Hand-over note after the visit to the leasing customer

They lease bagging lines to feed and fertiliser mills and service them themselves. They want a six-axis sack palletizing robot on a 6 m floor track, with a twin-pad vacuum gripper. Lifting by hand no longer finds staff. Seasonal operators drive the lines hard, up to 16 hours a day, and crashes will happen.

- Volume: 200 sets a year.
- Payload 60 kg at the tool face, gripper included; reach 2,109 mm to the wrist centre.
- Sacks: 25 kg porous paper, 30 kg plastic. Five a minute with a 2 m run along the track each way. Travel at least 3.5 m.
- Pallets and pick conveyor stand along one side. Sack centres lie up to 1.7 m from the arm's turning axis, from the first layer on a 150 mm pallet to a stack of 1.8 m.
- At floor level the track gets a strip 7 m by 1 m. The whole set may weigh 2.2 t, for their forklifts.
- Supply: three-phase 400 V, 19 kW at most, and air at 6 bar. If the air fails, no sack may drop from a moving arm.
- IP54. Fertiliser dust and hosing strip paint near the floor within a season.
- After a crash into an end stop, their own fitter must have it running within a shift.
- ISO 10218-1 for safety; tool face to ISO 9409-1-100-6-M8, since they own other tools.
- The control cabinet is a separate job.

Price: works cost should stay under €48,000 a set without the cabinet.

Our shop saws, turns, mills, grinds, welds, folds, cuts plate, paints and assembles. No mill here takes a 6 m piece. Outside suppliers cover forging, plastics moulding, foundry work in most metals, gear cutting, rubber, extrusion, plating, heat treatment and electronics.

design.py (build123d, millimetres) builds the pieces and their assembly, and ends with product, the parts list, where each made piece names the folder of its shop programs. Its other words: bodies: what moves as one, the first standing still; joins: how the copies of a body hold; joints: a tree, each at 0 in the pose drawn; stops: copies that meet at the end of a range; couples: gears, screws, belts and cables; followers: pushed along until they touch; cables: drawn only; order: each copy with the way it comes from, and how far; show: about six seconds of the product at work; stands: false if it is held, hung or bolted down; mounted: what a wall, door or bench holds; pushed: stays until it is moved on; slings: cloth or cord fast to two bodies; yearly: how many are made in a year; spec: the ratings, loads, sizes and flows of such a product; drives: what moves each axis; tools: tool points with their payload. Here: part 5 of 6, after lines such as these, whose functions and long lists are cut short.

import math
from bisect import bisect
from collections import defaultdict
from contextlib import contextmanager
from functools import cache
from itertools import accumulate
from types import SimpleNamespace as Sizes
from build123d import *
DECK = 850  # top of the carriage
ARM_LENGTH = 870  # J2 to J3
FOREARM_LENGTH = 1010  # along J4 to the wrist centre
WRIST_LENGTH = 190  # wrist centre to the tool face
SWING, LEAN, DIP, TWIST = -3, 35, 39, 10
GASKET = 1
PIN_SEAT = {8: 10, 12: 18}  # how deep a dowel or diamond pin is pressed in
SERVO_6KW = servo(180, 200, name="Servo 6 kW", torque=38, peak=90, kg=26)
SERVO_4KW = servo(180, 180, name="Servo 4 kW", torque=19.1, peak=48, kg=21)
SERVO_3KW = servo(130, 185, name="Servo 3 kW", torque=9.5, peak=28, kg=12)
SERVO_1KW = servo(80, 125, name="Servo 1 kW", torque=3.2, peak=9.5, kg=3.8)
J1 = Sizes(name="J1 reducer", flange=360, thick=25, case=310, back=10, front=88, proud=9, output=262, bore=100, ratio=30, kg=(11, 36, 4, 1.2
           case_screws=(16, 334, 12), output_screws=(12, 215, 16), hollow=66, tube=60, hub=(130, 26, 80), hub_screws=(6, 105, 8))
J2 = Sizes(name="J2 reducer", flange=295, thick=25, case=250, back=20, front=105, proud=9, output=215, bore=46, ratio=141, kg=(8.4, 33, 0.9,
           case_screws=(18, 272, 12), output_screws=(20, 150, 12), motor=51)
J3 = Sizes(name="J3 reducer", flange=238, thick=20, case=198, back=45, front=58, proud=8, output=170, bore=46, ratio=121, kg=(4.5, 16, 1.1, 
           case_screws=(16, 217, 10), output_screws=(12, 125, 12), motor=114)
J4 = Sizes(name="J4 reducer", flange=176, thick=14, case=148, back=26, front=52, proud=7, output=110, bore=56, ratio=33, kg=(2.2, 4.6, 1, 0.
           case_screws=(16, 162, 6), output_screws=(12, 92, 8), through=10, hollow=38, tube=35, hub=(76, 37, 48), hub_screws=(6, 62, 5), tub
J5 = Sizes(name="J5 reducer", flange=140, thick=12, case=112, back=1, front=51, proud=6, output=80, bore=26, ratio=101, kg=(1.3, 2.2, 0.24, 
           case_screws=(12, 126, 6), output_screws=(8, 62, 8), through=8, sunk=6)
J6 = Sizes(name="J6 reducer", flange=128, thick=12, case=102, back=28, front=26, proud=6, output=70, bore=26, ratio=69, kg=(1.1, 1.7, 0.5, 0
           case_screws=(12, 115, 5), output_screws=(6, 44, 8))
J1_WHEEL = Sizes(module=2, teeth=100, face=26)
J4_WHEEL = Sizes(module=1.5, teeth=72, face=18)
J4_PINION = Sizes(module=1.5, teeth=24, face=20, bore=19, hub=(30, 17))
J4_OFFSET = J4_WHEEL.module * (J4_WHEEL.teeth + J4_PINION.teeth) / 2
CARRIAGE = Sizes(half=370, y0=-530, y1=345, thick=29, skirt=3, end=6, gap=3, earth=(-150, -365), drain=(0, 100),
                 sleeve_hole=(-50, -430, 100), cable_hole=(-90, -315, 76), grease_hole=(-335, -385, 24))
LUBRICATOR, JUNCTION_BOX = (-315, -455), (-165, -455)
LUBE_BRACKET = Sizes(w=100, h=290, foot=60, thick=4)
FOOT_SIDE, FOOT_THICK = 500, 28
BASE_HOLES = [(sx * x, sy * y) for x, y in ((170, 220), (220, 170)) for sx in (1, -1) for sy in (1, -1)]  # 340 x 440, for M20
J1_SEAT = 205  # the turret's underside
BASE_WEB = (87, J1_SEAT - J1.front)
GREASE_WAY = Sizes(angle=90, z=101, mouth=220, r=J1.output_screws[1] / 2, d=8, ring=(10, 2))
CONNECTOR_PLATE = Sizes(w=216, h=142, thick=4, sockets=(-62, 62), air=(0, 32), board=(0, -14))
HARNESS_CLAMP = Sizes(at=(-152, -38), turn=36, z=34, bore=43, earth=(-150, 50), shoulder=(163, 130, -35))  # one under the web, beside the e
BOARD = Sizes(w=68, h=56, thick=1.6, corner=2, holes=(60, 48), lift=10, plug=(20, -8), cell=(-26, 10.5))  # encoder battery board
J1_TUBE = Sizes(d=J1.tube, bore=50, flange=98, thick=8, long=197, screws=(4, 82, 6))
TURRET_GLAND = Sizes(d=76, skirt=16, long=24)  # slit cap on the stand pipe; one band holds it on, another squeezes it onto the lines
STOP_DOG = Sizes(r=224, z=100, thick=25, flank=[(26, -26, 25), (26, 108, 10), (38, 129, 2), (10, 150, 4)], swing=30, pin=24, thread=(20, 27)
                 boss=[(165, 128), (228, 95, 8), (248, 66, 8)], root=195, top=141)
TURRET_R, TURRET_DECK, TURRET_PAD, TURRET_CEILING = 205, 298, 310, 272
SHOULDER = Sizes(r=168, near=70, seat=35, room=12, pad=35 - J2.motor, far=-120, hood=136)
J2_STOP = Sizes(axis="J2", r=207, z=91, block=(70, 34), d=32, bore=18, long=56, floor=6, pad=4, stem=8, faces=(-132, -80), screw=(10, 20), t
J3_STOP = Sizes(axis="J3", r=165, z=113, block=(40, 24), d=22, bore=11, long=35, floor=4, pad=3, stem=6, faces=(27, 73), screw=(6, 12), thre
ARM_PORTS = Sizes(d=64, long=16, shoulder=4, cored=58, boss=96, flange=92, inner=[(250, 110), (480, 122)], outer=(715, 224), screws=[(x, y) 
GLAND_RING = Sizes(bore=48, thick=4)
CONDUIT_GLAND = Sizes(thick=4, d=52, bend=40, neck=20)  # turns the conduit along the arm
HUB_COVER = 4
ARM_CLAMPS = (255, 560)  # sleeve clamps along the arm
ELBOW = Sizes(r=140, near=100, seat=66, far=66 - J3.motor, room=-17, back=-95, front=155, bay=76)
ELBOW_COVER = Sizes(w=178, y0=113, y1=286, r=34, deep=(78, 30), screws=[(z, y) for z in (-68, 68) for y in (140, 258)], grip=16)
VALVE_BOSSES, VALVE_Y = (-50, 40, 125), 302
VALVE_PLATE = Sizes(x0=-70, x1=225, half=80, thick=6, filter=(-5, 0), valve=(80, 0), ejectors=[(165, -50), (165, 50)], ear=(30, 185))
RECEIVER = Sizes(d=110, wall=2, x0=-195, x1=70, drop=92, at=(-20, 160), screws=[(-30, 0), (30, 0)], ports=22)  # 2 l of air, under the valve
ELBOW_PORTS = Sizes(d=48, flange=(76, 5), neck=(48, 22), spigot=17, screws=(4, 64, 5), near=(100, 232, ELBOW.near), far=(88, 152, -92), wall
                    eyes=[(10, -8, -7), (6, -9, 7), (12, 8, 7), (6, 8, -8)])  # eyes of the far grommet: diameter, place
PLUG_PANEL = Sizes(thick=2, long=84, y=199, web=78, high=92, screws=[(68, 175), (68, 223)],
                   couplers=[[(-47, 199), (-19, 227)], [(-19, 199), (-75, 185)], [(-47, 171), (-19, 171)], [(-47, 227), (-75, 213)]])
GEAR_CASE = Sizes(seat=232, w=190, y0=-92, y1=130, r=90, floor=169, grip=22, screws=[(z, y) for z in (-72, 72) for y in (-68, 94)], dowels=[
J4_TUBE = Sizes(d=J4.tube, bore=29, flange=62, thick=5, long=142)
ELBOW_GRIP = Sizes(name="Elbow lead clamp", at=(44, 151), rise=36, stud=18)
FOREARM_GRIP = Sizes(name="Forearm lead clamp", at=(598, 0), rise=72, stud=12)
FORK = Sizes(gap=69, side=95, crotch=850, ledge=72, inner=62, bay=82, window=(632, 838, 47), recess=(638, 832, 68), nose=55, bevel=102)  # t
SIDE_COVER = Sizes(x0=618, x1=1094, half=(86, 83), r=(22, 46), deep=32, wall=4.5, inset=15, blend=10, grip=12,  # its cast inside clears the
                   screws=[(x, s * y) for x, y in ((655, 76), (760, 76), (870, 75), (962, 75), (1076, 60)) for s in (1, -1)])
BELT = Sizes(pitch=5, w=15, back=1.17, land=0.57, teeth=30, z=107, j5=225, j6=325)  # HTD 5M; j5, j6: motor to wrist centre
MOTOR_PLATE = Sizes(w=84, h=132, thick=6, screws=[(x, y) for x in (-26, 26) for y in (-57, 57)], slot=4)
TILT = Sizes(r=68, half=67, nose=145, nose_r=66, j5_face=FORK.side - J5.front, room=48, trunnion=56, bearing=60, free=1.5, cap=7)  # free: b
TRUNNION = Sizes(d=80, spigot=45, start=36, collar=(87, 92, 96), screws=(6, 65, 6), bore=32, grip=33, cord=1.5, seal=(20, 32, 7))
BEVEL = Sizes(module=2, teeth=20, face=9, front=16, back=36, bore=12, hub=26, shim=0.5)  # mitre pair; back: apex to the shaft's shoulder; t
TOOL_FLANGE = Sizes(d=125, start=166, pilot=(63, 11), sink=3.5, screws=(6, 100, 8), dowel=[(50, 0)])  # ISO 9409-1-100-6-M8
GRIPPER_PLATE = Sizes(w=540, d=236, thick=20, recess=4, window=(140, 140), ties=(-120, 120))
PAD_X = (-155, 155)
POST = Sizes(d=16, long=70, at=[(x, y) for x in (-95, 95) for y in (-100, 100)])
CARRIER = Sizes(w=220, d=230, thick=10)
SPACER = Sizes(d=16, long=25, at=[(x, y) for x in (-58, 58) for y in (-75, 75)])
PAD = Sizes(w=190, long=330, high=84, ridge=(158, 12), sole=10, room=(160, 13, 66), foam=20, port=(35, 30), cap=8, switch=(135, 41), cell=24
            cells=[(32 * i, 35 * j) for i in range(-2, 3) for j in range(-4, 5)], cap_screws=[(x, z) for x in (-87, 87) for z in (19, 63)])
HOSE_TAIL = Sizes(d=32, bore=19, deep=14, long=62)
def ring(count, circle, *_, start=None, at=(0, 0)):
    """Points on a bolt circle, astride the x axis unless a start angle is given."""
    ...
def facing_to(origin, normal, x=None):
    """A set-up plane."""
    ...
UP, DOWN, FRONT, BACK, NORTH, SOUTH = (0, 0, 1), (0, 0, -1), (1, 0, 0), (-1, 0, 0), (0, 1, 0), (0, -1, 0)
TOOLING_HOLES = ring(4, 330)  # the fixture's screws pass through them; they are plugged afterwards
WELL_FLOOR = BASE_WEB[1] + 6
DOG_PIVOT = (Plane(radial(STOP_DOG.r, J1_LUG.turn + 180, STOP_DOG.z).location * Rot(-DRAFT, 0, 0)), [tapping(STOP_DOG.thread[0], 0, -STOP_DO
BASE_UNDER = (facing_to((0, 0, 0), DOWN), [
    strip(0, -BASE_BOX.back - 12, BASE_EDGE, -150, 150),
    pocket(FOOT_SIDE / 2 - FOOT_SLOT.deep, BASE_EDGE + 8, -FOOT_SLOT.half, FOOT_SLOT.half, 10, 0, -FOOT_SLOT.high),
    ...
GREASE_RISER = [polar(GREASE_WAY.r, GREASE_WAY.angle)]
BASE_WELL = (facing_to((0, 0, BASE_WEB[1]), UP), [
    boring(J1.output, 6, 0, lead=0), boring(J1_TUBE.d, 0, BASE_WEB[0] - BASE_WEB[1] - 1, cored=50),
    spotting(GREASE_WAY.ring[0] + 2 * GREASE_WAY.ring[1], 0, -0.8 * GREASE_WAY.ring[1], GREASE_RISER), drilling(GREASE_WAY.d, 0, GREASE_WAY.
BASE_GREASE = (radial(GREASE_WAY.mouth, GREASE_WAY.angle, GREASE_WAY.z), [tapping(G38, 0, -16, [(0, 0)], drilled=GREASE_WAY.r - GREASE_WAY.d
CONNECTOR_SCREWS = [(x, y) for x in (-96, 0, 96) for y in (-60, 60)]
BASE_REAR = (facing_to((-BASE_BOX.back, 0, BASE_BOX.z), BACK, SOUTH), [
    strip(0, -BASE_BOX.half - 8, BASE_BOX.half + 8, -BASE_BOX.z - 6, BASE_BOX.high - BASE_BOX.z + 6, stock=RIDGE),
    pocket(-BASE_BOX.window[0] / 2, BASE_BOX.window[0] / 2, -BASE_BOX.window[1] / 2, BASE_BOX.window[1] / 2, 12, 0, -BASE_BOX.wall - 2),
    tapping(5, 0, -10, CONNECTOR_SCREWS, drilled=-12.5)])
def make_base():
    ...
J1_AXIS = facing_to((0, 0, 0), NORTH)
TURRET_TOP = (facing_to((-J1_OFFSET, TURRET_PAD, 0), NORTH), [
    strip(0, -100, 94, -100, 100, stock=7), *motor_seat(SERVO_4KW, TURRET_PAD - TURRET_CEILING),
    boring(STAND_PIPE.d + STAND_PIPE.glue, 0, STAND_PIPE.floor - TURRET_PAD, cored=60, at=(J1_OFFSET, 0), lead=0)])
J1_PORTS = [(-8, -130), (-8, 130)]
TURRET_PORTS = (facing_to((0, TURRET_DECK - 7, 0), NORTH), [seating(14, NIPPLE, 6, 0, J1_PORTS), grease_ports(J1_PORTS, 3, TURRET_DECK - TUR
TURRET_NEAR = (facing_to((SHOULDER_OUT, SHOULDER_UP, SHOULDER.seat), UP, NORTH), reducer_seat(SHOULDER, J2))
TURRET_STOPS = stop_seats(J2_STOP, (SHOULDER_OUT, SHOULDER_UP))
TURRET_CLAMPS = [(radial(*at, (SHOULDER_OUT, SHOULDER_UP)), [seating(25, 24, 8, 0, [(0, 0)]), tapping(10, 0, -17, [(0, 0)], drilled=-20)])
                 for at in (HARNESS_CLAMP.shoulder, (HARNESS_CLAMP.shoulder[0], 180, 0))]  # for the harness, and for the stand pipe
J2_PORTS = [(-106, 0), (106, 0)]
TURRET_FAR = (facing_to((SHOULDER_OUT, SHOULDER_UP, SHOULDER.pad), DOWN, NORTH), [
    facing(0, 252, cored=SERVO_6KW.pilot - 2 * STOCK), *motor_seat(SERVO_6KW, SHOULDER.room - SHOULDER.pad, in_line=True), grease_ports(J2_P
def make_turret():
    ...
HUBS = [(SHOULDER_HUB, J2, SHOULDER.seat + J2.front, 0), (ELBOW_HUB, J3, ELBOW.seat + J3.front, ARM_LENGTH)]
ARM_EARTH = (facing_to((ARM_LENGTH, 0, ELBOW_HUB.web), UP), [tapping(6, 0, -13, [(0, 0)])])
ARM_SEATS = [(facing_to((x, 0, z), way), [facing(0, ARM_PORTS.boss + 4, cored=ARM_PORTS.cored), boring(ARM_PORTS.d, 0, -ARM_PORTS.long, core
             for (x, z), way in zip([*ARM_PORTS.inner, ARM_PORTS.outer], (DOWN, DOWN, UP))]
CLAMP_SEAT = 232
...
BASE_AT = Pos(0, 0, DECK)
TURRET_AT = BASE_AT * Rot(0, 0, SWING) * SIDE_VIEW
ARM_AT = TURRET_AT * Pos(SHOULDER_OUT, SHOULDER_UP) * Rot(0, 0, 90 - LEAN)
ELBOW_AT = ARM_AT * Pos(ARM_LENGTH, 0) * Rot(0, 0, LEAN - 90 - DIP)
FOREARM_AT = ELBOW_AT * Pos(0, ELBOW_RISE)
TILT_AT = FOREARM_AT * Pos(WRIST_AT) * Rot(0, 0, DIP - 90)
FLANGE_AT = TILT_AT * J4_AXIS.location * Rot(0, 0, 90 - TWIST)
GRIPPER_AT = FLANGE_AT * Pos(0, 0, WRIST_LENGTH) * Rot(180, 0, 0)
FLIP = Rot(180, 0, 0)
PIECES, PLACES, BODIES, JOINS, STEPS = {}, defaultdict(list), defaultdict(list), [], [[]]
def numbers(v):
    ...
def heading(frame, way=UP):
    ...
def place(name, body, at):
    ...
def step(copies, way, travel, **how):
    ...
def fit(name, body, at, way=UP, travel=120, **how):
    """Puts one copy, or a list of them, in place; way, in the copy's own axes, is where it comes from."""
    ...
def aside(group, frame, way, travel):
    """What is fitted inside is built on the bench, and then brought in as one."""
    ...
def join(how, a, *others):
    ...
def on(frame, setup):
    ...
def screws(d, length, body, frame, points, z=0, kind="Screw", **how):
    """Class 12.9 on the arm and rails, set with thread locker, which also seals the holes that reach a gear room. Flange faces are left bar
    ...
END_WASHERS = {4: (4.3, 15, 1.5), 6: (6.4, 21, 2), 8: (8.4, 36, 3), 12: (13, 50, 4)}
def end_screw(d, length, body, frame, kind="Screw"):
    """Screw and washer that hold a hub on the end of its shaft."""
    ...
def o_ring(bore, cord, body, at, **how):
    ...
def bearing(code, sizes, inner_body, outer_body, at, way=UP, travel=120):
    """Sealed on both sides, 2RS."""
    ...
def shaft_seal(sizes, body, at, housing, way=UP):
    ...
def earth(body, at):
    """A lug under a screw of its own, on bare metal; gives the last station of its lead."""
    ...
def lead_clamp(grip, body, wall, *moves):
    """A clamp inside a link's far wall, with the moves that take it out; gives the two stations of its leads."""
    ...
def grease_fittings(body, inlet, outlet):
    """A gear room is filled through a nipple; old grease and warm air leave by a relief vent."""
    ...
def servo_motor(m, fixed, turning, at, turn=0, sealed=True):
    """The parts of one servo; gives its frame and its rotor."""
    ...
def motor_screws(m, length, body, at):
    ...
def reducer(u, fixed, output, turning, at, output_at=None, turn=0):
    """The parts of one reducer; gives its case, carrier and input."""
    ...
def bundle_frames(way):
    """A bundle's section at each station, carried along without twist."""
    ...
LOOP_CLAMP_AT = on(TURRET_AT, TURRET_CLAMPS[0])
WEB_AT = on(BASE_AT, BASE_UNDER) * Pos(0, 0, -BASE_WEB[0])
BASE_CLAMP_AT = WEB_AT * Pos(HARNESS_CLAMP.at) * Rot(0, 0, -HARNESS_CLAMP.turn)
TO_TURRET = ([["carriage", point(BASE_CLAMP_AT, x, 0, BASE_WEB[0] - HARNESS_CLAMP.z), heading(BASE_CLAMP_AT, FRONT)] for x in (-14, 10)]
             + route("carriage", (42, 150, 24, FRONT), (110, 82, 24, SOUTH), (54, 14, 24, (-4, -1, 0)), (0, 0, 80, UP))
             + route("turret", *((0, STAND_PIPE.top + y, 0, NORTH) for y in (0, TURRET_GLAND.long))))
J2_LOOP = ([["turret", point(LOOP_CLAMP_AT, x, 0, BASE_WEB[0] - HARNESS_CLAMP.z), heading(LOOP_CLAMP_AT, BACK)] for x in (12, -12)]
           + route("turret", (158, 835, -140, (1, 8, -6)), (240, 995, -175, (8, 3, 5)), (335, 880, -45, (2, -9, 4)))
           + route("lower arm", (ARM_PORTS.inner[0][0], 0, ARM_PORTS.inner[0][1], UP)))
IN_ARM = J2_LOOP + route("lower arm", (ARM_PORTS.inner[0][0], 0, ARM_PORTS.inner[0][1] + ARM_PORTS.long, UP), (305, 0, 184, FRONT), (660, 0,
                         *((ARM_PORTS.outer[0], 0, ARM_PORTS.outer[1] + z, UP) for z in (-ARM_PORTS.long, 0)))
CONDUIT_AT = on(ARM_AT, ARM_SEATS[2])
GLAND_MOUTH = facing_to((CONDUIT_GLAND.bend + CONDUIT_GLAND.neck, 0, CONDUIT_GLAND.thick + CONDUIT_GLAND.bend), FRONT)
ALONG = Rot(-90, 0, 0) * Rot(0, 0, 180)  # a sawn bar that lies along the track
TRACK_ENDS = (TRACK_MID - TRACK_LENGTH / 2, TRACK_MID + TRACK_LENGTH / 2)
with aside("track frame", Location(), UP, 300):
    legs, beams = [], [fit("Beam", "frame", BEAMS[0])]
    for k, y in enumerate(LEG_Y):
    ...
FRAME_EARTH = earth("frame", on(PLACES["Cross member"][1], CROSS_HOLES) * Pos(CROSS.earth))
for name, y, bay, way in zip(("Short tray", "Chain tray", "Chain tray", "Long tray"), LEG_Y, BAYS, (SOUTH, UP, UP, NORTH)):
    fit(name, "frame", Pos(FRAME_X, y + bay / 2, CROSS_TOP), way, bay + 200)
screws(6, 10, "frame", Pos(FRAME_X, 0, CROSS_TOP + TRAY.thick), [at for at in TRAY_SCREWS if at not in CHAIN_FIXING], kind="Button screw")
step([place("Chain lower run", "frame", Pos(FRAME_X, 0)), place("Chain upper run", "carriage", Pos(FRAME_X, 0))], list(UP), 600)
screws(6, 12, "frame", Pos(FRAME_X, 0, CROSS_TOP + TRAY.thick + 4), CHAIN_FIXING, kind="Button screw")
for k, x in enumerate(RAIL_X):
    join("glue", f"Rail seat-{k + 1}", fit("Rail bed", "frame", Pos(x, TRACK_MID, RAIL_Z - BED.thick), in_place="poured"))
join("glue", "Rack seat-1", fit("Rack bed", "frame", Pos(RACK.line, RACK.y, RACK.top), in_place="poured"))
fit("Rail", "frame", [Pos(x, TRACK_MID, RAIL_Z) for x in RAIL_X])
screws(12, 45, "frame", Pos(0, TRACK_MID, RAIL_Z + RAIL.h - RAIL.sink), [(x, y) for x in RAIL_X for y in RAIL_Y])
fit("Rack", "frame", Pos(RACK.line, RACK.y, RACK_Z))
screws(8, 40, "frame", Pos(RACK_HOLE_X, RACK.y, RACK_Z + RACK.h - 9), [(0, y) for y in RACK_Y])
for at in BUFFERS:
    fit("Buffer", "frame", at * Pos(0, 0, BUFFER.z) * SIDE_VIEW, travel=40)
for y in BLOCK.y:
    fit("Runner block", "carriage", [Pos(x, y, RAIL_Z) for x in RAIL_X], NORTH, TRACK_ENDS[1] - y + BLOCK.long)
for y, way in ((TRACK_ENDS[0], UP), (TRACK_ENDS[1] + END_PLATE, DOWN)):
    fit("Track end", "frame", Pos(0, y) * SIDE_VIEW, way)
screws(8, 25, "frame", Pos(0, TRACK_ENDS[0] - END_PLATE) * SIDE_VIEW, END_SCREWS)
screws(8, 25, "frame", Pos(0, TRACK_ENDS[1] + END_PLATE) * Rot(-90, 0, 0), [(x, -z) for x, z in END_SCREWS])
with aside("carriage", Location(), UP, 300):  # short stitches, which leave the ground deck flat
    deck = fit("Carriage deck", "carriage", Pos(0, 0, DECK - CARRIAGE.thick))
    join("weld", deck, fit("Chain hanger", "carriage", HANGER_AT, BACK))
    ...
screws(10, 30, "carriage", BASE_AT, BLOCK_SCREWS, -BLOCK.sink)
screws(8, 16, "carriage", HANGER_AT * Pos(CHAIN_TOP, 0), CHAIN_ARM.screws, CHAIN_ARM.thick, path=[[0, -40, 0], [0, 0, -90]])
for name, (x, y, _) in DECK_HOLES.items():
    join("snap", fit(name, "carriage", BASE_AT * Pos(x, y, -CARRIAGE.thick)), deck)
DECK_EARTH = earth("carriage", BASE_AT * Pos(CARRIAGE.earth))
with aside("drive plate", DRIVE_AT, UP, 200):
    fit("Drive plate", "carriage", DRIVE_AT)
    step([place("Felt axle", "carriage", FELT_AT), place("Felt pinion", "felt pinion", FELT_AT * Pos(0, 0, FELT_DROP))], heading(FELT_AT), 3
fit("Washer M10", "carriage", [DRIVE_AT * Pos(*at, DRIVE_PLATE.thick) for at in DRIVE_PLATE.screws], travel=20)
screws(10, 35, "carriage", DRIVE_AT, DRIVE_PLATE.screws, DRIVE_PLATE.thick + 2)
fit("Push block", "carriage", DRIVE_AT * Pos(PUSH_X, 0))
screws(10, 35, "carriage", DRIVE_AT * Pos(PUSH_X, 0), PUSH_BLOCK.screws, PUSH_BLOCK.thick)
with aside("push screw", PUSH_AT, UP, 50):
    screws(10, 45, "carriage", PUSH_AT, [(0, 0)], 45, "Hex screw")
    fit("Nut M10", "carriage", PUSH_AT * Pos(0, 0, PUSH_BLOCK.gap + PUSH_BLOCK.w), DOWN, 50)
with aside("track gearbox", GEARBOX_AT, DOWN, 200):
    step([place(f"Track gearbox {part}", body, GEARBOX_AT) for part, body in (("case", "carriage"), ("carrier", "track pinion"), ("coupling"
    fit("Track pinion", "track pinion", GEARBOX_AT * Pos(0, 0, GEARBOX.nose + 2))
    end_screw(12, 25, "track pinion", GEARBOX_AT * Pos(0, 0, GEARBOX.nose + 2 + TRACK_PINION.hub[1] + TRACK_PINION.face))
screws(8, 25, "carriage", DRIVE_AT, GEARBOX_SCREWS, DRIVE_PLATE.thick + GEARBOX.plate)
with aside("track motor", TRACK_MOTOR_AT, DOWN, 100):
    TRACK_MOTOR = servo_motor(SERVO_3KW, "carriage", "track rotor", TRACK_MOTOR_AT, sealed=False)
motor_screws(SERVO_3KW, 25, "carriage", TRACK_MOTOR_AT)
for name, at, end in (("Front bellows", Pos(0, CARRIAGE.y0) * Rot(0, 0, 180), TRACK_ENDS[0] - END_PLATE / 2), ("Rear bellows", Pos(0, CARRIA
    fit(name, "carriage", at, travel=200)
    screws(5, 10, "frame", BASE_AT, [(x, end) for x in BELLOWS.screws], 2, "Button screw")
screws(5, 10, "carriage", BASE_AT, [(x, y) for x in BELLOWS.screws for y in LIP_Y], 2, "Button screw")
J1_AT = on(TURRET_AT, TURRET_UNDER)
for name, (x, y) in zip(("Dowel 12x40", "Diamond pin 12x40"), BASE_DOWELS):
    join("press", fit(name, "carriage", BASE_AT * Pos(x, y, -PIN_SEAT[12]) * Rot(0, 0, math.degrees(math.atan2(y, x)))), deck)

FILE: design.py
with aside("pedestal", BASE_AT, UP, 100):  # set down on a bead of flange sealant
    fit("Turret", "turret", TURRET_AT)
    shaft_seal((J1_TUBE.d, 80, 8), "turret", J1_AT * Pos(0, 0, J1_SEAT - TURRET_CEILING - 9), "Turret-1")
    with aside("J1 gearing", J1_AT, UP, 150):
        reducer(J1, "turret", "carriage", "J1 input", J1_AT, BASE_AT * Pos(0, 0, J1_SEAT) * FLIP)
        J1_WHEEL_AT = J1_AT * Pos(0, 0, -J1.hub[1]) * FLIP
        fit("J1 wheel", "J1 input", J1_WHEEL_AT)
        screws(8, 40, "J1 input", J1_WHEEL_AT, ring(*J1.hub_screws), J1_WHEEL.face)
    screws(12, 45, "turret", J1_AT, ring(*J1.case_screws), J1.thick)
    with aside("base", BASE_AT, DOWN, 150):
        fit("Base", "carriage", BASE_AT)
        fit("Screw plug", "carriage", [BASE_AT * Pos(*at, WELL_FLOOR) for at in TOOLING_HOLES])
        fit("Flat nipple", "carriage", on(BASE_AT, BASE_GREASE), travel=30)
        o_ring(*GREASE_WAY.ring, "carriage", on(BASE_AT, BASE_WELL) * Pos(*GREASE_RISER[0], -0.4 * GREASE_WAY.ring[1]))
    screws(16, 55, "carriage", on(BASE_AT, BASE_UNDER), ring(*J1.output_screws), -BASE_WEB[0])
    with aside("J1 tube", BASE_AT, DOWN, 350):
        tube_at = BASE_AT * Pos(0, 0, BASE_WEB[0])
        join("press", fit("J1 cable tube", "carriage", tube_at), *(fit("Tube liner", "carriage", tube_at * end) for end in (Pos(0, 0, J1_TUBE.long), Pos(0, 0, -J1_TUBE.thick) * FLIP)))
    screws(6, 20, "carriage", on(BASE_AT, BASE_UNDER), ring(*J1_TUBE.screws), J1_TUBE.thick - BASE_WEB[0])
    fit("Harness clamp", "carriage", BASE_CLAMP_AT)
    BASE_EARTH = earth("carriage", WEB_AT * Pos(HARNESS_CLAMP.earth))
fit("Washer M20", "carriage", [BASE_AT * Pos(x, y, FOOT_THICK) for x, y in BASE_HOLES], travel=20)
screws(20, 60, "carriage", BASE_AT, BASE_HOLES, FOOT_THICK + 4)
DOG_AT = on(BASE_AT, DOG_PIVOT)
fit("Stop dog", "stop dog", DOG_AT * Rot(0, 0, STOP_DOG.swing), travel=40)
fit("Shoulder screw", "carriage", DOG_AT, travel=75)
fit("Harness clamp", "turret", LOOP_CLAMP_AT)
J1_MOTOR_AT = on(TURRET_AT, TURRET_TOP) * FLIP * Rot(0, 0, 90)
with aside("J1 motor", J1_MOTOR_AT, DOWN, 150):
    J1_MOTOR = servo_motor(SERVO_4KW, "turret", "J1 rotor", J1_MOTOR_AT, turn=90)
    fit("J1 pinion", "J1 rotor", J1_MOTOR_AT * Rot(0, 0, 90) * Pos(0, 0, SERVO_4KW.collar))
    end_screw(8, 20, "J1 rotor", J1_MOTOR_AT * Pos(0, 0, SERVO_4KW.out + 1))
motor_screws(SERVO_4KW, 35, "turret", J1_MOTOR_AT)
pipe_clamp = fit("Pipe clamp", "turret", on(TURRET_AT, TURRET_CLAMPS[1]), travel=30)
pipe = fit("Stand pipe", "turret", TURRET_AT * J1_AXIS.location, travel=300)
GLAND_AT = bundle_frames(TO_TURRET)[-2]
gland = fit("Turret gland", "turret", GLAND_AT, travel=40)
JOINS += [[pipe, "Turret-1", "glue"], [pipe, pipe_clamp, "clamp"], [gland, pipe, "press"]]
for z in (-2, TURRET_GLAND.long - 6):
    join("clamp", gland, fit("Pipe collar", "turret", GLAND_AT * Pos(0, 0, z), travel=50))
grease_fittings("turret", *(on(TURRET_AT, TURRET_PORTS) * Pos(at) for at in J1_PORTS))
REAR_AT = on(BASE_AT, BASE_REAR)
PANEL_AT = REAR_AT * Pos(0, 0, GASKET)
BOARD_AT = PANEL_AT * Pos(CONNECTOR_PLATE.board) * FLIP
fit("Connector gasket", "carriage", REAR_AT * Pos(0, 0, -0.1))
with aside("connector plate", PANEL_AT, UP, 80):
    fit("Connector plate", "carriage", PANEL_AT)
    for x in CONNECTOR_PLATE.sockets:
        step([place(name, "carriage", PANEL_AT * Pos(x, 0, CONNECTOR_PLATE.thick)) for name in ("Socket", "Plug")], heading(PANEL_AT), 40)
        screws(4, 8, "carriage", PANEL_AT * Pos(x, 0), SOCKET_SCREWS, CONNECTOR_PLATE.thick + 4)
    fit("Air inlet", "carriage", PANEL_AT * Pos(*CONNECTOR_PLATE.air, CONNECTOR_PLATE.thick))
    fit("Inlet nut", "carriage", PANEL_AT * Pos(CONNECTOR_PLATE.air) * FLIP, travel=30)
    fit("Standoff", "carriage", [BOARD_AT * Pos(*at) for at in BOARD_HOLES])
    fit("Battery board", "carriage", BOARD_AT * Pos(0, 0, BOARD.lift))
    screws(3, 6, "carriage", BOARD_AT, BOARD_HOLES, BOARD.lift + BOARD.thick)
screws(5, 12, "carriage", PANEL_AT, CONNECTOR_SCREWS, CONNECTOR_PLATE.thick)

# ---------------------------------------------------------------- lubricator
LUBE_AT, STAND_AT = Pos(*LUBRICATOR, DECK), Pos(LUBE_WEB, LUBRICATOR[1], DECK)
fit("Lubricator bracket", "carriage", STAND_AT)
screws(6, 12, "carriage", STAND_AT, LUBE_FOOT, LUBE_BRACKET.thick, "Button screw")
fit("Lubricator timer", "carriage", STAND_AT, FRONT)
screws(6, 12, "carriage", STAND_AT * facing_to((-LUBE_BRACKET.thick, 0, 0), BACK).location, TIMER_SCREWS, kind="Button screw")
step([place(f"Lubricator {part}", "carriage", LUBE_AT) for part in ("pump", "tank", "cap")], list(BACK), 120)
screws(6, 12, "carriage", STAND_AT * facing_to((0, 0, 0), FRONT).location, LUBE_SCREWS, kind="Button screw")
fit("Junction box", "carriage", Pos(*JUNCTION_BOX, DECK))
screws(6, 16, "carriage", Pos(*JUNCTION_BOX, DECK), [(y, x) for x, y in BOX_SCREWS], UNIT_FOOT)


# ---------------------------------------------------------------- J2 and J3
def coaxial_drive(u, m, axis, fixed, at, output_at, motor_at, far, ports, length):
    """A reducer in its housing, and behind it the motor with the input gear on its shaft."""
    with aside(f"{axis} gearing", at, UP, 150):
        reducer(u, fixed, "lower arm", None, at, output_at)
    screws(u.case_screws[2], length, fixed, at, ring(*u.case_screws), u.thick)
    with aside(f"{axis} motor", motor_at, DOWN, 200):
        motor = servo_motor(m, fixed, f"{axis} rotor", motor_at)
        fit(f"{u.name} input", f"{axis} rotor", motor_at * Pos(0, 0, u.motor))
        screws(8, 30, f"{axis} rotor", motor_at, [(0, 0)], m.out + 13)
    motor_screws(m, 35, fixed, motor_at)
    grease_fittings(fixed, *(far * Pos(at) for at in ports))
    return motor


def end_stop(stop, body, frame, seats):
    for seat in seats:
        at = on(frame, seat)
        holder = fit(f"{stop.axis} crush sleeve", body, at, travel=20)
        screws(*stop.screw, body, at, [(0, 0)], stop.floor, path=[numbers(Vector(heading(at)) * (stop.long + stop.screw[1]))])
        join("press", holder, fit(f"{stop.axis} stop pad", body, at * Pos(0, 0, stop.long), travel=20))

def hub_fixing(k, cover, length):
    hub, unit, face, x = HUBS[k]
    screws(12, length, "lower arm", ARM_AT * Pos(x, 0), ring(*unit.output_screws), hub.web)
    fit(cover, "lower arm", ARM_AT * Pos(x, 0, hub.top))
    screws(5, 12, "lower arm", ARM_AT * Pos(x, 0), ring(*hub.screws), hub.top + HUB_COVER, "Button screw")


J2_AT, J3_AT = on(TURRET_AT, TURRET_NEAR), on(ELBOW_AT, ELBOW_NEAR)
J2_MOTOR_AT, J3_MOTOR_AT = J2_AT * Pos(0, 0, -J2.motor), ELBOW_AT * Pos(0, 0, ELBOW.far)
J2_MOTOR = coaxial_drive(J2, SERVO_6KW, "J2", "turret", J2_AT, ARM_AT * Pos(0, 0, SHOULDER.seat), J2_MOTOR_AT, on(TURRET_AT, TURRET_FAR), J2_PORTS, 45)
end_stop(J2_STOP, "turret", TURRET_AT, TURRET_STOPS)
with aside("lower arm", ARM_AT, UP, 100):
    fit("Lower arm", "lower arm", ARM_AT)
    ARM_LEAD = earth("lower arm", on(ARM_AT, ARM_EARTH))
    fit("Sleeve clamp", "lower arm", [ARM_AT * Pos(x, 0, CLAMP_SEAT) for x in ARM_CLAMPS])
    sections = bundle_frames(IN_ARM)
    join("press", "Lower arm-1", fit("Arm bush", "lower arm", sections[len(J2_LOOP) - 1], DOWN), fit("Arm bush", "lower arm", sections[-2]),
         fit("Core plug", "lower arm", on(ARM_AT, ARM_SEATS[1]) * FLIP, DOWN))
    for seat, name, thick in zip(ARM_SEATS, ("Gland ring", "Gland ring", "Conduit gland"), (GLAND_RING.thick, GLAND_RING.thick, CONDUIT_GLAND.thick)):
        fit(name, "lower arm", on(ARM_AT, seat))
        screws(5, 12, "lower arm", on(ARM_AT, seat), ARM_PORTS.screws, thick, "Button screw")
    join("clamp", "Conduit gland-1", fit("Gland collar", "lower arm", CONDUIT_AT * GLAND_MOUTH.location, travel=30))
hub_fixing(0, "Shoulder cover", 55)

CASE_AT = on(ELBOW_AT, ELBOW_FRONT)
J4_AT = CASE_AT * Pos(0, 0, CASE_LENGTH)
J4_MOTOR_AT = CASE_AT * Pos(0, J4_OFFSET) * Rot(0, 0, 180)
with aside("elbow", ELBOW_AT, DOWN, 100):
    fit("Elbow housing", "elbow", ELBOW_AT)
    BEFORE_J4 = lead_clamp(ELBOW_GRIP, "elbow", ELBOW.bay, (UP, 60), (FRONT, 150))
    J3_MOTOR = coaxial_drive(J3, SERVO_4KW, "J3", "elbow", J3_AT, ARM_AT * Pos(ARM_LENGTH, 0, ELBOW.seat), J3_MOTOR_AT, on(ELBOW_AT, ELBOW_GREASE), J3_PORTS, 35)
    screws(6, 8, "elbow", on(ELBOW_AT, ELBOW_GREASE), [J3_DRAIN])
    end_stop(J3_STOP, "elbow", ELBOW_AT, ELBOW_STOPS)
    join("snap", fit("Twin grommet", "elbow", on(ELBOW_AT, ELBOW_BUSHES[1]) * Pos(0, 0, -ELBOW_PORTS.wall)), "Elbow housing-1")
    fit("Elbow bush", "elbow", on(ELBOW_AT, ELBOW_BUSHES[0]))
    screws(5, 12, "elbow", on(ELBOW_AT, ELBOW_BUSHES[0]), ring(*ELBOW_PORTS.screws), ELBOW_PORTS.flange[1], "Button screw")
    join("clamp", "Elbow bush-1", fit("Bush collar", "elbow", on(ELBOW_AT, ELBOW_BUSHES[0]) * Pos(0, 0, ELBOW_PORTS.neck[1]), travel=30))
    for name, at in zip(("Dowel 8x20", "Diamond pin 8x20"), GEAR_CASE.dowels):
        join("press", "Elbow housing-1", fit(name, "elbow", CASE_AT * Pos(*at, -PIN_SEAT[8])))
hub_fixing(1, "Elbow hub cover", 50)

# ---------------------------------------------------------------- J4
with aside("J4 drive", CASE_AT, UP, 200):
    fit("Gear case", "elbow", CASE_AT)
    shaft_seal((J4_TUBE.d, 47, 7), "elbow", CASE_AT * Pos(0, 0, 8) * FLIP, "Gear case-1")
    with aside("J4 motor", J4_MOTOR_AT, DOWN, 100):
        J4_MOTOR = servo_motor(SERVO_1KW, "elbow", "J4 rotor", J4_MOTOR_AT, turn=180 / J4_PINION.teeth)
        fit("J4 pinion", "J4 rotor", J4_MOTOR_AT * Rot(0, 0, 180 / J4_PINION.teeth) * Pos(0, 0, SERVO_1KW.collar))
        end_screw(6, 16, "J4 rotor", J4_MOTOR_AT * Pos(0, 0, SERVO_1KW.out + 1))
    motor_screws(SERVO_1KW, 16, "elbow", J4_MOTOR_AT)
    grease_fittings("elbow", *(on(CASE_AT, port) for port in CASE_PORTS))
screws(12, 40, "elbow", CASE_AT, GEAR_CASE.screws, GEAR_CASE.grip)
BACK_AT = on(ELBOW_AT, ELBOW_BACK)
COUPLERS = [ELBOW_AT * Pos(*at, -PLUG_PANEL.thick / 2) * FLIP for at in sum(PLUG_PANEL.couplers, [])]
with aside("plug bracket", BACK_AT, UP, 110):
    fit("Plug bracket", "elbow", ELBOW_AT * facing_to((ELBOW.back - PLUG_PANEL.thick, PLUG_PANEL.y, 0), FRONT, DOWN).location)
    fit("Coupler socket", "elbow", COUPLERS, travel=20)
    fit("Coupler nut", "elbow", [at * FLIP * Pos(0, 0, PLUG_PANEL.thick) for at in COUPLERS], travel=20)
    fit("Coupler plug", "elbow", COUPLERS, DOWN, 20)
screws(6, 12, "elbow", BACK_AT, PLUG_PANEL.screws, PLUG_PANEL.thick, "Button screw")
fit("Elbow gasket", "elbow", BACK_AT * Pos(0, 0, -0.1))
fit("Elbow cover", "elbow", BACK_AT * Pos(0, 0, GASKET))
screws(6, 25, "elbow", BACK_AT, ELBOW_COVER.screws, GASKET + ELBOW_COVER.grip)

# ---------------------------------------------------------------- forearm, J5 and J6
J5_AT = FOREARM_AT * Pos(*WRIST_AT, FORK.side) * FLIP
J6_AT = TILT_AT * J4_AXIS.location * Pos(0, 0, TILT.nose)
SHAFT_LAG = (90 - DIP + 6) % (360 / BELT.teeth) - 6  # the J6 shaft stands so that its pulley meets the belt's teeth
SHAFT_AT = TILT_AT * FLIP * Rot(0, 0, -SHAFT_LAG)
BEVEL_TURN = 180 / BEVEL.teeth + SHAFT_LAG


def belt_drive(axis, side, centres, driven, pulley_at):
    """A wrist motor on its sliding plate, the two pulleys and the belt; side is the cheek's set-up."""
    cheek = on(FOREARM_AT, side)
    at = cheek * Pos(FOREARM_LENGTH - centres, 0, FORK.ledge - FORK.side)
    with aside(f"{axis} motor", at, UP, 200):
        fit("Motor plate", "forearm", at)
        motor = servo_motor(SERVO_1KW, "forearm", f"{axis} rotor", at * Rot(0, 0, 90), turn=-90, sealed=False)
        motor_screws(SERVO_1KW, 14, "forearm", at)
        fit("Motor pulley", f"{axis} rotor", at * Pos(0, 0, PULLEY_IN - FORK.ledge))
        end_screw(6, 12, f"{axis} rotor", at * Pos(0, 0, SERVO_1KW.out + 0.5), "Button screw")
    screws(6, 16, "forearm", at, MOTOR_PLATE.screws, MOTOR_PLATE.thick)
    fit("Driven pulley", driven, pulley_at * Pos(0, 0, PULLEY_IN))
    end_screw(6, 12, driven, pulley_at * Pos(0, 0, SHAFT_END + 0.5), "Button screw")
    fit(f"{axis} belt", "forearm", at * Pos(0, 0, BELT.z - FORK.ledge), in_place="wound")  # an endless belt, slipped on while the motor's plate is slid in
    fit("Side gasket", "forearm", cheek * Pos(0, 0, -0.1))
    fit("Side cover", "forearm", cheek * Pos(0, 0, GASKET))
    screws(5, 20, "forearm", cheek, SIDE_COVER.screws, GASKET + SIDE_COVER.grip)
    return motor, at * Rot(0, 0, 90)


with aside("forearm", FOREARM_AT, FRONT, 200):
    fit("Forearm", "forearm", FOREARM_AT)
    BEYOND_J4 = lead_clamp(FOREARM_GRIP, "forearm", FORK.bay, (UP, 45), (FRONT, 80), (UP, 180))
    shaft_seal((TRUNNION.d, 100, 7), "forearm", FOREARM_AT * Pos(WRIST_AT) * FLIP * Pos(0, 0, FORK.gap + 3), "Forearm-1")
    with aside("wrist", TILT_AT, FRONT, 250):
        fit("Tilt housing", "wrist", TILT_AT)
        join("press", "Tilt housing-1", fit("Sealing cap", "wrist", on(TILT_AT, TILT_NEAR) * Pos(0, 0, -TILT.cap - 1), travel=50))
        with aside("J6 gearing", J6_AT, UP, 200):
            J6_UNIT = reducer(J6, "wrist", "flange", "J6 input", J6_AT, FLANGE_AT * Pos(0, 0, TILT.nose), BEVEL_TURN)
            BEVEL_AT = J6_AT * Rot(0, 0, BEVEL_TURN) * Pos(0, 0, -TILT.nose)
            inner, outer = bearing(6204, (20, 47, 14), "J6 input", "wrist", BEVEL_AT * Pos(0, 0, TILT.bearing), DOWN)
            join("press", inner, J6_UNIT[2])
            fit("Shim", "J6 input", BEVEL_AT * Pos(0, 0, BEVEL.back - BEVEL.shim), DOWN)
            fit("Bevel gear", "J6 input", BEVEL_AT, DOWN)
            end_screw(4, 10, "J6 input", BEVEL_AT * Pos(0, 0, BEVEL.front) * FLIP)
        screws(5, 20, "wrist", J6_AT, ring(*J6.case_screws), J6.thick)
        for ports in (TILT_PORTS, MITRE_PORTS):
            grease_fittings("wrist", *(on(TILT_AT, port) for port in ports))
        o_ring(TRUNNION.spigot, TRUNNION.cord, "wrist", on(TILT_AT, TILT_FAR) * Pos(0, 0, -0.4 * TRUNNION.cord))
    with aside("J5 gearing", J5_AT, DOWN, 150):
        reducer(J5, "forearm", "wrist", "J5 input", J5_AT, TILT_AT * Pos(0, 0, FORK.side) * FLIP)
    screws(6, 20, "forearm", J5_AT * FLIP, ring(*J5.case_screws), -J5.sunk)
    screws(8, 55, "wrist", TILT_AT, ring(*J5.output_screws), FORK.side - J5.through)
    with aside("trunnion", SHAFT_AT, UP, 150):
        fit("Trunnion", "wrist", TILT_AT * FLIP)
        inner, outer = bearing(6816, (80, 100, 10), "wrist", "forearm", SHAFT_AT * Pos(0, 0, TRUNNION.collar[1] - 10), DOWN)
        join("press", inner, "Trunnion-1")
        with aside("J6 shaft", SHAFT_AT, UP, 120):
            shaft = fit("J6 shaft", "J6 shaft", SHAFT_AT)
            shaft_seal(TRUNNION.seal, "wrist", SHAFT_AT * Pos(0, 0, PULLEY_IN - 4) * FLIP, "Trunnion-1")
            join("press", shaft, bearing(6002, (15, 32, 9), "J6 shaft", "wrist", SHAFT_AT * Pos(0, 0, SHAFT_BEARINGS[1]), DOWN)[0])
            fit("Bearing spacer", "J6 shaft", SHAFT_AT * Pos(0, 0, SHAFT_BEARINGS[1] - BEARING_SPACER.long), DOWN)
        join("press", shaft, bearing(6002, (15, 32, 9), "J6 shaft", "wrist", SHAFT_AT * Pos(0, 0, SHAFT_BEARINGS[0]), DOWN)[0])
        fit("Shim", "J6 shaft", SHAFT_AT * Pos(0, 0, BEVEL.back - BEVEL.shim), DOWN)
        for key in SHAFT_KEYS:
            join("press", fit(f"Key {key.w}x{key.long}", "J6 shaft", on(SHAFT_AT, J6_SHAFT_KEYWAYS) * Pos(key.z, 0, key.floor), travel=10), "J6 shaft-1")
        fit("Bevel gear", "J6 shaft", SHAFT_AT, DOWN)
        end_screw(4, 10, "J6 shaft", SHAFT_AT * Pos(0, 0, BEVEL.front) * FLIP)
    screws(6, 45, "wrist", TILT_AT * FLIP, ring(*TRUNNION.screws), TILT.trunnion + TRUNNION.grip)
    J5_MOTOR, J5_MOTOR_AT = belt_drive("J5", FOREARM_NEAR, BELT.j5, "J5 input", FOREARM_AT * Pos(WRIST_AT))
    J6_MOTOR, J6_MOTOR_AT = belt_drive("J6", FOREARM_FAR, BELT.j6, "J6 shaft", SHAFT_AT)
    with aside("J4 gearing", J4_AT, DOWN, 100):
        reducer(J4, "elbow", "forearm", "J4 input", J4_AT)
        fit("J4 cable tube", "forearm", J4_AT * Pos(0, 0, J4.front) * FLIP, DOWN, 200)
        screws(4, 12, "forearm", J4_AT, ring(*J4.tube_screws), J4.front + J4_TUBE.thick)
    screws(8, 60, "forearm", J4_AT * FLIP, ring(*J4.output_screws), -J4.through)
    J4_WHEEL_AT = J4_AT * Pos(0, 0, -J4.hub[1]) * FLIP
    fit("J4 wheel", "J4 input", J4_WHEEL_AT)
    screws(5, 25, "J4 input", J4_WHEEL_AT, ring(*J4.hub_screws), J4_WHEEL.face)
for at in ring(*J4.case_screws):  # from the side, past the forearm's neck
    screws(6, 25, "elbow", J4_AT, [at], J4.thick, path=[numbers(Vector(heading(J4_AT)) * 80), numbers(Vector(heading(J4_AT, (*at, 0))) * 150)])
fit("Tool flange", "flange", FLANGE_AT)
screws(8, 20, "flange", FLANGE_AT, ring(*J6.output_screws), FLANGE_FLOOR - TOOL_FLANGE.sink)
HOSE_CLAMP_AT = on(FOREARM_AT, FOREARM_TOP)
fit("Hose clamp", "forearm", HOSE_CLAMP_AT)
fit("Blanking cap", "forearm", on(FOREARM_AT, FOREARM_OUTLET), travel=20)

# ---------------------------------------------------------------- air and vacuum on the elbow
fit("Valve plate", "elbow", on(ELBOW_AT, ELBOW_TOP))
VALVES_AT = on(ELBOW_AT, ELBOW_TOP) * Pos(0, 0, VALVE_PLATE.thick)
screws(8, 16, "elbow", VALVES_AT, [(x, 0) for x in VALVE_BOSSES], kind="Button screw")
RECEIVER_AT = on(ELBOW_AT, ELBOW_TOP) * Pos(RECEIVER.at)
with aside("air receiver", RECEIVER_AT, NORTH, 120):
    fit("Air receiver", "elbow", RECEIVER_AT)
    fit("Check valve", "elbow", RECEIVER_AT * RECEIVER_IN.location, travel=20)
    fit("Air fitting", "elbow", RECEIVER_AT * RECEIVER_OUT.location, travel=20)
screws(8, 16, "elbow", RECEIVER_AT, RECEIVER.screws, VALVE_PLATE.thick, "Button screw")
for name, at, holes in [("Air filter", VALVE_PLATE.filter, FILTER_SCREWS), ("Solenoid valve", VALVE_PLATE.valve, VALVE_SCREWS), *(("Ejector", at, EJECTOR_SCREWS) for at in VALVE_PLATE.ejectors)]:
    fit(name, "elbow", VALVES_AT * Pos(at))
    screws(6, 12, "elbow", VALVES_AT * Pos(at), holes, UNIT_FOOT)
for k, at in enumerate(VALVE_PLATE.ejectors):
    join("clamp", f"Ejector-{k + 1}", fit("Hose clip", "elbow", VALVES_AT * Pos(at) * facing_to((48, 0, 58), FRONT, NORTH).location, travel=40))

# ---------------------------------------------------------------- gripper
PLATE_Z = GRIPPER_PLATE.recess - GRIPPER_PLATE.thick
CARRIER_Z = PLATE_Z - POST.long - CARRIER.thick
PAD_Z = CARRIER_Z - SPACER.long - PAD.high
with aside("gripper plate", GRIPPER_AT, DOWN, 120):  # its pin is pressed in on the bench; the tool flange's hole stays open for other tools
    fit("Gripper plate", "flange", GRIPPER_AT * Pos(0, 0, PLATE_Z))
    join("press", fit("Diamond pin 8x20", "flange", GRIPPER_AT * Pos(*TOOL_FLANGE.dowel[0], -PIN_SEAT[8])), "Gripper plate-1")
screws(8, 30, "flange", FLANGE_AT, ring(*TOOL_FLANGE.screws), WRIST_LENGTH - PLATE_Z)
for k, x in enumerate(PAD_X):
    at = GRIPPER_AT * Pos(x, 0)
    body_at = at * Pos(0, 0, PAD_Z) * ALONG
    with aside(f"pad {k + 1}", at, DOWN, 100):
        body = fit("Pad body", "flange", body_at)
        for end in PAD_ENDS:
            fit("Pad gasket", "flange", on(body_at, end) * Pos(0, 0, -0.1))
            fit("Pad cap", "flange", on(body_at, end) * Pos(0, 0, GASKET))
            screws(5, 20, "flange", on(body_at, end), PAD.cap_screws, GASKET + PAD.cap, "Button screw")
        screen = fit("Pad screen", "flange", at * Pos(0, 0, PAD_Z - PAD.screen), DOWN)
        join("glue", screen, body, fit("Pad foam", "flange", at * Pos(0, 0, PAD_Z - PAD.screen - PAD.foam), DOWN))
        port = on(body_at, PAD_TOP) * Pos(PAD.port)
        join("clamp", fit("Hose tail", "flange", port), fit("Hose clip", "flange", port * Pos(0, 0, HOSE_TAIL.long - 26), travel=40))
        fit("Vacuum switch", "flange", on(body_at, PAD_SWITCH))
        fit("Spacer", "flange", [at * Pos(*p, CARRIER_Z - SPACER.long) for p in SPACER.at])
        with aside(f"carrier {k + 1}", at, UP, 100):
            fit("Pad carrier", "flange", at * Pos(0, 0, CARRIER_Z))
            fit("Post", "flange", [at * Pos(*p, CARRIER_Z + CARRIER.thick) for p in POST.at])
            screws(8, 25, "flange", at * FLIP, POST.at, -CARRIER_Z)
        screws(6, 45, "flange", at, SPACER.at, CARRIER_Z + CARRIER.thick)
    screws(8, 35, "flange", at, POST.at, GRIPPER_PLATE.recess)
for x in GRIPPER_PLATE.ties:
    join("tie", fit("Cable tie", "flange", GRIPPER_AT * Pos(x, 0, PLATE_Z) * Plane.YZ.location, in_place="tied"), "Gripper plate-1")
fit("Sensor hub", "flange", GRIPPER_AT * Pos(*SENSOR_HUB, GRIPPER_PLATE.recess))
screws(6, 16, "flange", GRIPPER_AT * Pos(*SENSOR_HUB, GRIPPER_PLATE.recess), HUB_SCREWS, UNIT_FOOT)

def copies(name, piece):
    return [at * piece for at in PLACES[name]]


if __name__ == "__main__":
    assembly = Compound(children=[
        *copies("Beam", make_beam()),  # Beam
        *copies("Leg", make_leg()),  # Leg
        *copies("Cross member", make_cross_member()),  # Cross member
        *copies("Foot plate", make_foot_plate()),  # Foot plate
        *copies("Foot gusset", make_foot_gusset()),  # Foot gusset
        *copies("Haunch", make_haunch()),  # Haunch
        *copies("Buffer tie", make_buffer_tie()),  # Buffer tie
        *copies("Buffer plate", make_buffer_plate()),  # Buffer plate
        *copies("Stop gusset", make_stop_gusset()),  # Stop gusset
        *copies("Rail seat", make_rail_seat()),  # Rail seat
        *copies("Rack seat", make_rack_seat()),  # Rack seat
        *copies("Cover ledge", make_cover_ledge()),  # Cover ledge
        *copies("Levelling foot", make_levelling_foot()),  # Levelling foot
        *copies("Lock nut M20", make_nut(20, 30, 18)),  # Lock nut M20
        *copies("Anchor", make_anchor()),  # Anchor
        *copies("Washer M16", make_ring(17, 30, 3)),  # Washer M16
        *copies("Nut M16", make_nut(16, 24, 14.8)),  # Nut M16
        *copies("Earth lug", make_earth_lug()),  # Earth lug
        *copies("Lock washer", make_ring(6.4, 11, 0.7)),  # Lock washer
        *copies("Short tray", make_short_tray()),  # Short tray
        *copies("Chain tray", make_chain_tray()),  # Chain tray
        *copies("Long tray", make_long_tray()),  # Long tray
        *copies("Chain lower run", make_chain_lower_run()),  # Chain lower run
        *copies("Chain upper run", make_chain_upper_run()),  # Chain upper run
        *copies("Rail bed", make_rail_bed()),  # Rail bed
        *copies("Rack bed", make_rack_bed()),  # Rack bed
        *copies("Rail", make_rail()),  # Rail
        *copies("Rack", make_rack()),  # Rack
        *copies("Buffer", make_buffer()),  # Buffer
        *copies("Runner block", make_runner_block()),  # Runner block
        *copies("Track end", make_track_end()),  # Track end
        *copies("Carriage deck", make_carriage_deck()),  # Carriage deck
        *copies("Chain hanger", make_chain_hanger()),  # Chain hanger
        *copies("Carriage end", make_carriage_end()),  # Carriage end
        *copies("Carriage skirt", make_carriage_skirt()),  # Carriage skirt
        *copies("Sleeve bush", make_deck_bush(CARRIAGE.sleeve_hole, SLEEVE_D)),  # Sleeve bush
        *copies("Cable bush", make_deck_bush(CARRIAGE.cable_hole, 62)),  # Cable bush
        *copies("Tube bush", make_grommet(CARRIAGE.grease_hole[2], 13, CARRIAGE.thick, 0.5)),  # Tube bush
        *copies("Drain plug", make_drain_plug()),  # Drain plug
        *copies("Drive plate", make_drive_plate()),  # Drive plate
        *copies("Felt axle", make_felt_axle()),  # Felt axle
        *copies("Felt pinion", make_felt_pinion()),  # Felt pinion
        *copies("Washer M10", make_ring(10.5, 20, 2)),  # Washer M10
        *copies("Push block", make_push_block()),  # Push block
        *copies("Nut M10", make_nut(10, 16, 8.4)),  # Nut M10
        *copies("Track gearbox case", make_gearbox_case()),  # Track gearbox case
        *copies("Track gearbox carrier", make_gearbox_carrier()),  # Track gearbox carrier
        *copies("Track gearbox coupling", make_gearbox_coupling()),  # Track gearbox coupling
        *copies("Track pinion", make_track_pinion()),  # Track pinion
        *copies("End washer M12", make_ring(*END_WASHERS[12])),  # End washer M12
        *copies("Servo 3 kW frame", make_servo_frame(SERVO_3KW)),  # Servo 3 kW frame
        *copies("Servo 3 kW rotor", make_servo_rotor(SERVO_3KW)),  # Servo 3 kW rotor
        *copies("Servo 3 kW stator", make_servo_stator(SERVO_3KW)),  # Servo 3 kW stator
        *copies("Servo 3 kW brake", make_servo_brake(SERVO_3KW)),  # Servo 3 kW brake
        *copies("Servo 3 kW encoder", make_servo_encoder(SERVO_3KW)),  # Servo 3 kW encoder
        *copies("Servo 3 kW bearing", make_servo_bearing(SERVO_3KW)),  # Servo 3 kW bearing
        *copies("Front bellows", make_bellows(CARRIAGE.y0 - TRACK_ENDS[0])),  # Front bellows
        *copies("Rear bellows", make_bellows(TRACK_ENDS[1] - CARRIAGE.y1)),  # Rear bellows
        *copies("Lubricator bracket", make_lubricator_bracket()),  # Lubricator bracket
        *copies("Lubricator timer", make_lubricator_timer()),  # Lubricator timer
        *copies("Lubricator pump", make_lubricator_pump()),  # Lubricator pump
        *copies("Lubricator tank", make_lubricator_tank()),  # Lubricator tank
        *copies("Lubricator cap", make_lubricator_cap()),  # Lubricator cap
        *copies("Junction box", make_junction_box()),  # Junction box
        *copies("Dowel 12x40", make_dowel(12, 40)),  # Dowel 12x40
        *copies("Diamond pin 12x40", make_diamond_pin(12, 40)),  # Diamond pin 12x40
        *copies("Turret", make_turret()),  # Turret
        *copies("Shaft seal 60x80", make_shaft_seal(J1_TUBE.d, 80, 8)),  # Shaft seal 60x80
        *copies("J1 reducer case", make_reducer_case(J1)),  # J1 reducer case
        *copies("J1 reducer carrier", make_reducer_carrier(J1)),  # J1 reducer carrier
        *copies("J1 reducer input", make_reducer_input(J1)),  # J1 reducer input
        *copies("J1 reducer bearing", make_reducer_bearing(J1)),  # J1 reducer bearing
        *copies("J1 reducer shaft seal", make_reducer_seal(J1)),  # J1 reducer shaft seal
        *copies("O ring 305x3", make_o_ring(305, 3)),  # O ring 305x3
        *copies("O ring 59x3", make_o_ring(59, 3)),  # O ring 59x3
        *copies("J1 wheel", make_j1_wheel()),  # J1 wheel
        *copies("Base", make_base()),  # Base
        *copies("Screw plug", make_screw_plug()),  # Screw plug
        *copies("Flat nipple", make_flat_nipple()),  # Flat nipple
        *copies("O ring 10x2", make_o_ring(*GREASE_WAY.ring)),  # O ring 10x2
        *copies("Stop dog", make_stop_dog()),  # Stop dog
        *copies("Shoulder screw", make_shoulder_screw()),  # Shoulder screw
        *copies("Turret gland", make_turret_gland()),  # Turret gland
        *copies("Stand pipe", make_stand_pipe()),  # Stand pipe
        *copies("Pipe clamp", make_pipe_clamp()),  # Pipe clamp
        *copies("Pipe collar", make_collar(TURRET_GLAND.d)),  # Pipe collar
        *copies("J1 cable tube", make_j1_cable_tube()),  # J1 cable tube
        *copies("Tube liner", make_tube_liner()),  # Tube liner
        *copies("Harness clamp", make_harness_clamp()),  # Harness clamp
        *copies("Washer M20", make_ring(21, 37, 4)),  # Washer M20
        *copies("Servo 4 kW frame", make_servo_frame(SERVO_4KW)),  # Servo 4 kW frame
        *copies("Servo 4 kW rotor", make_servo_rotor(SERVO_4KW)),  # Servo 4 kW rotor
        *copies("Servo 4 kW stator", make_servo_stator(SERVO_4KW)),  # Servo 4 kW stator
        *copies("Servo 4 kW brake", make_servo_brake(SERVO_4KW)),  # Servo 4 kW brake
        *copies("Servo 4 kW encoder", make_servo_encoder(SERVO_4KW)),  # Servo 4 kW encoder
        *copies("Servo 4 kW bearing", make_servo_bearing(SERVO_4KW)),  # Servo 4 kW bearing
        *copies("O ring 123x3", make_o_ring(123, 3)),  # O ring 123x3
        *copies("J1 pinion", make_j1_pinion()),  # J1 pinion
        *copies("End washer M8", make_ring(*END_WASHERS[8])),  # End washer M8
        *copies("Grease nipple", make_grease_nipple()),  # Grease nipple
        *copies("Relief vent", make_relief_vent()),  # Relief vent
        *copies("Connector gasket", make_connector_gasket()),  # Connector gasket
        *copies("Connector plate", make_connector_plate()),  # Connector plate
        *copies("Socket", make_socket()),  # Socket
        *copies("Plug", make_plug()),  # Plug
        *copies("Air inlet", make_air_inlet()),  # Air inlet
        *copies("Inlet nut", make_nut(16, 24, 8)),  # Inlet nut
        *copies("Standoff", make_standoff()),  # Standoff
        *copies("Battery board", make_battery_board()),  # Battery board
        *copies("J2 reducer case", make_reducer_case(J2)),  # J2 reducer case
        *copies("J2 reducer carrier", make_reducer_carrier(J2)),  # J2 reducer carrier
        *copies("J2 reducer bearing", make_reducer_bearing(J2)),  # J2 reducer bearing
        *copies("J2 reducer shaft seal", make_reducer_seal(J2)),  # J2 reducer shaft seal
        *copies("O ring 245x3", make_o_ring(245, 3)),  # O ring 245x3
        *copies("Servo 6 kW frame", make_servo_frame(SERVO_6KW)),  # Servo 6 kW frame
        *copies("Servo 6 kW rotor", make_servo_rotor(SERVO_6KW)),  # Servo 6 kW rotor
        *copies("Servo 6 kW stator", make_servo_stator(SERVO_6KW)),  # Servo 6 kW stator
        *copies("Servo 6 kW brake", make_servo_brake(SERVO_6KW)),  # Servo 6 kW brake
        *copies("Servo 6 kW encoder", make_servo_encoder(SERVO_6KW)),  # Servo 6 kW encoder
        *copies("Servo 6 kW bearing", make_servo_bearing(SERVO_6KW)),  # Servo 6 kW bearing
        *copies("J2 reducer input", make_reducer_input(J2)),  # J2 reducer input
        *copies("J2 crush sleeve", make_j2_crush_sleeve()),  # J2 crush sleeve
        *copies("J2 stop pad", make_stop_pad(J2_STOP)),  # J2 stop pad
        *copies("Lower arm", make_lower_arm()),  # Lower arm
        *copies("Sleeve clamp", make_sleeve_clamp()),  # Sleeve clamp
        *copies("Arm bush", make_arm_bush()),  # Arm bush
        *copies("Conduit gland", make_conduit_gland()),  # Conduit gland
        *copies("Gland collar", make_collar(CONDUIT_GLAND.d)),  # Gland collar
        *copies("Core plug", make_core_plug()),  # Core plug
        *copies("Gland ring", make_gland_ring()),  # Gland ring
        *copies("Shoulder cover", make_shoulder_cover()),  # Shoulder cover
        *copies("Elbow housing", make_elbow_housing()),  # Elbow housing
        *copies("Elbow lead clamp", make_lead_clamp(ELBOW_GRIP)),  # Elbow lead clamp
        *copies("J3 reducer case", make_reducer_case(J3)),  # J3 reducer case
        *copies("J3 reducer carrier", make_reducer_carrier(J3)),  # J3 reducer carrier
        *copies("J3 reducer bearing", make_reducer_bearing(J3)),  # J3 reducer bearing
        *copies("J3 reducer shaft seal", make_reducer_seal(J3)),  # J3 reducer shaft seal
        *copies("O ring 193x3", make_o_ring(193, 3)),  # O ring 193x3
        *copies("J3 reducer input", make_reducer_input(J3)),  # J3 reducer input
        *copies("J3 crush sleeve", make_j3_crush_sleeve()),  # J3 crush sleeve
        *copies("J3 stop pad", make_stop_pad(J3_STOP)),  # J3 stop pad
        *copies("Elbow bush", make_elbow_bush()),  # Elbow bush
        *copies("Bush collar", make_collar(ELBOW_PORTS.neck[0])),  # Bush collar
        *copies("Twin grommet", make_twin_grommet()),  # Twin grommet
        *copies("Dowel 8x20", make_dowel(8, 20)),  # Dowel 8x20
        *copies("Diamond pin 8x20", make_diamond_pin(8, 20)),  # Diamond pin 8x20
        *copies("Elbow hub cover", make_elbow_hub_cover()),  # Elbow hub cover
        *copies("Gear case", make_gear_case()),  # Gear case
        *copies("Shaft seal 35x47", make_shaft_seal(J4_TUBE.d, 47, 7)),  # Shaft seal 35x47
        *copies("J4 reducer case", make_reducer_case(J4)),  # J4 reducer case
        *copies("J4 reducer carrier", make_reducer_carrier(J4)),  # J4 reducer carrier
        *copies("J4 reducer input", make_reducer_input(J4)),  # J4 reducer input
        *copies("J4 reducer bearing", make_reducer_bearing(J4)),  # J4 reducer bearing
        *copies("J4 reducer shaft seal", make_reducer_seal(J4)),  # J4 reducer shaft seal
        *copies("O ring 144x2", make_o_ring(144, 2)),  # O ring 144x2
        *copies("O ring 34x2", make_o_ring(34, 2)),  # O ring 34x2
        *copies("J4 wheel", make_j4_wheel()),  # J4 wheel
        *copies("J4 cable tube", make_j4_cable_tube()),  # J4 cable tube
        *copies("Servo 1 kW frame", make_servo_frame(SERVO_1KW)),  # Servo 1 kW frame
        *copies("Servo 1 kW rotor", make_servo_rotor(SERVO_1KW)),  # Servo 1 kW rotor
        *copies("Servo 1 kW stator", make_servo_stator(SERVO_1KW)),  # Servo 1 kW stator
        *copies("Servo 1 kW brake", make_servo_brake(SERVO_1KW)),  # Servo 1 kW brake
        *copies("Servo 1 kW encoder", make_servo_encoder(SERVO_1KW)),  # Servo 1 kW encoder
        *copies("Servo 1 kW bearing", make_servo_bearing(SERVO_1KW)),  # Servo 1 kW bearing
        *copies("O ring 74x1.5", make_o_ring(74, 1.5)),  # O ring 74x1.5
        *copies("J4 pinion", make_j4_pinion()),  # J4 pinion
        *copies("End washer M6", make_ring(*END_WASHERS[6])),  # End washer M6
        *copies("Plug bracket", make_plug_bracket()),  # Plug bracket
        *copies("Coupler socket", make_coupler_socket()),  # Coupler socket
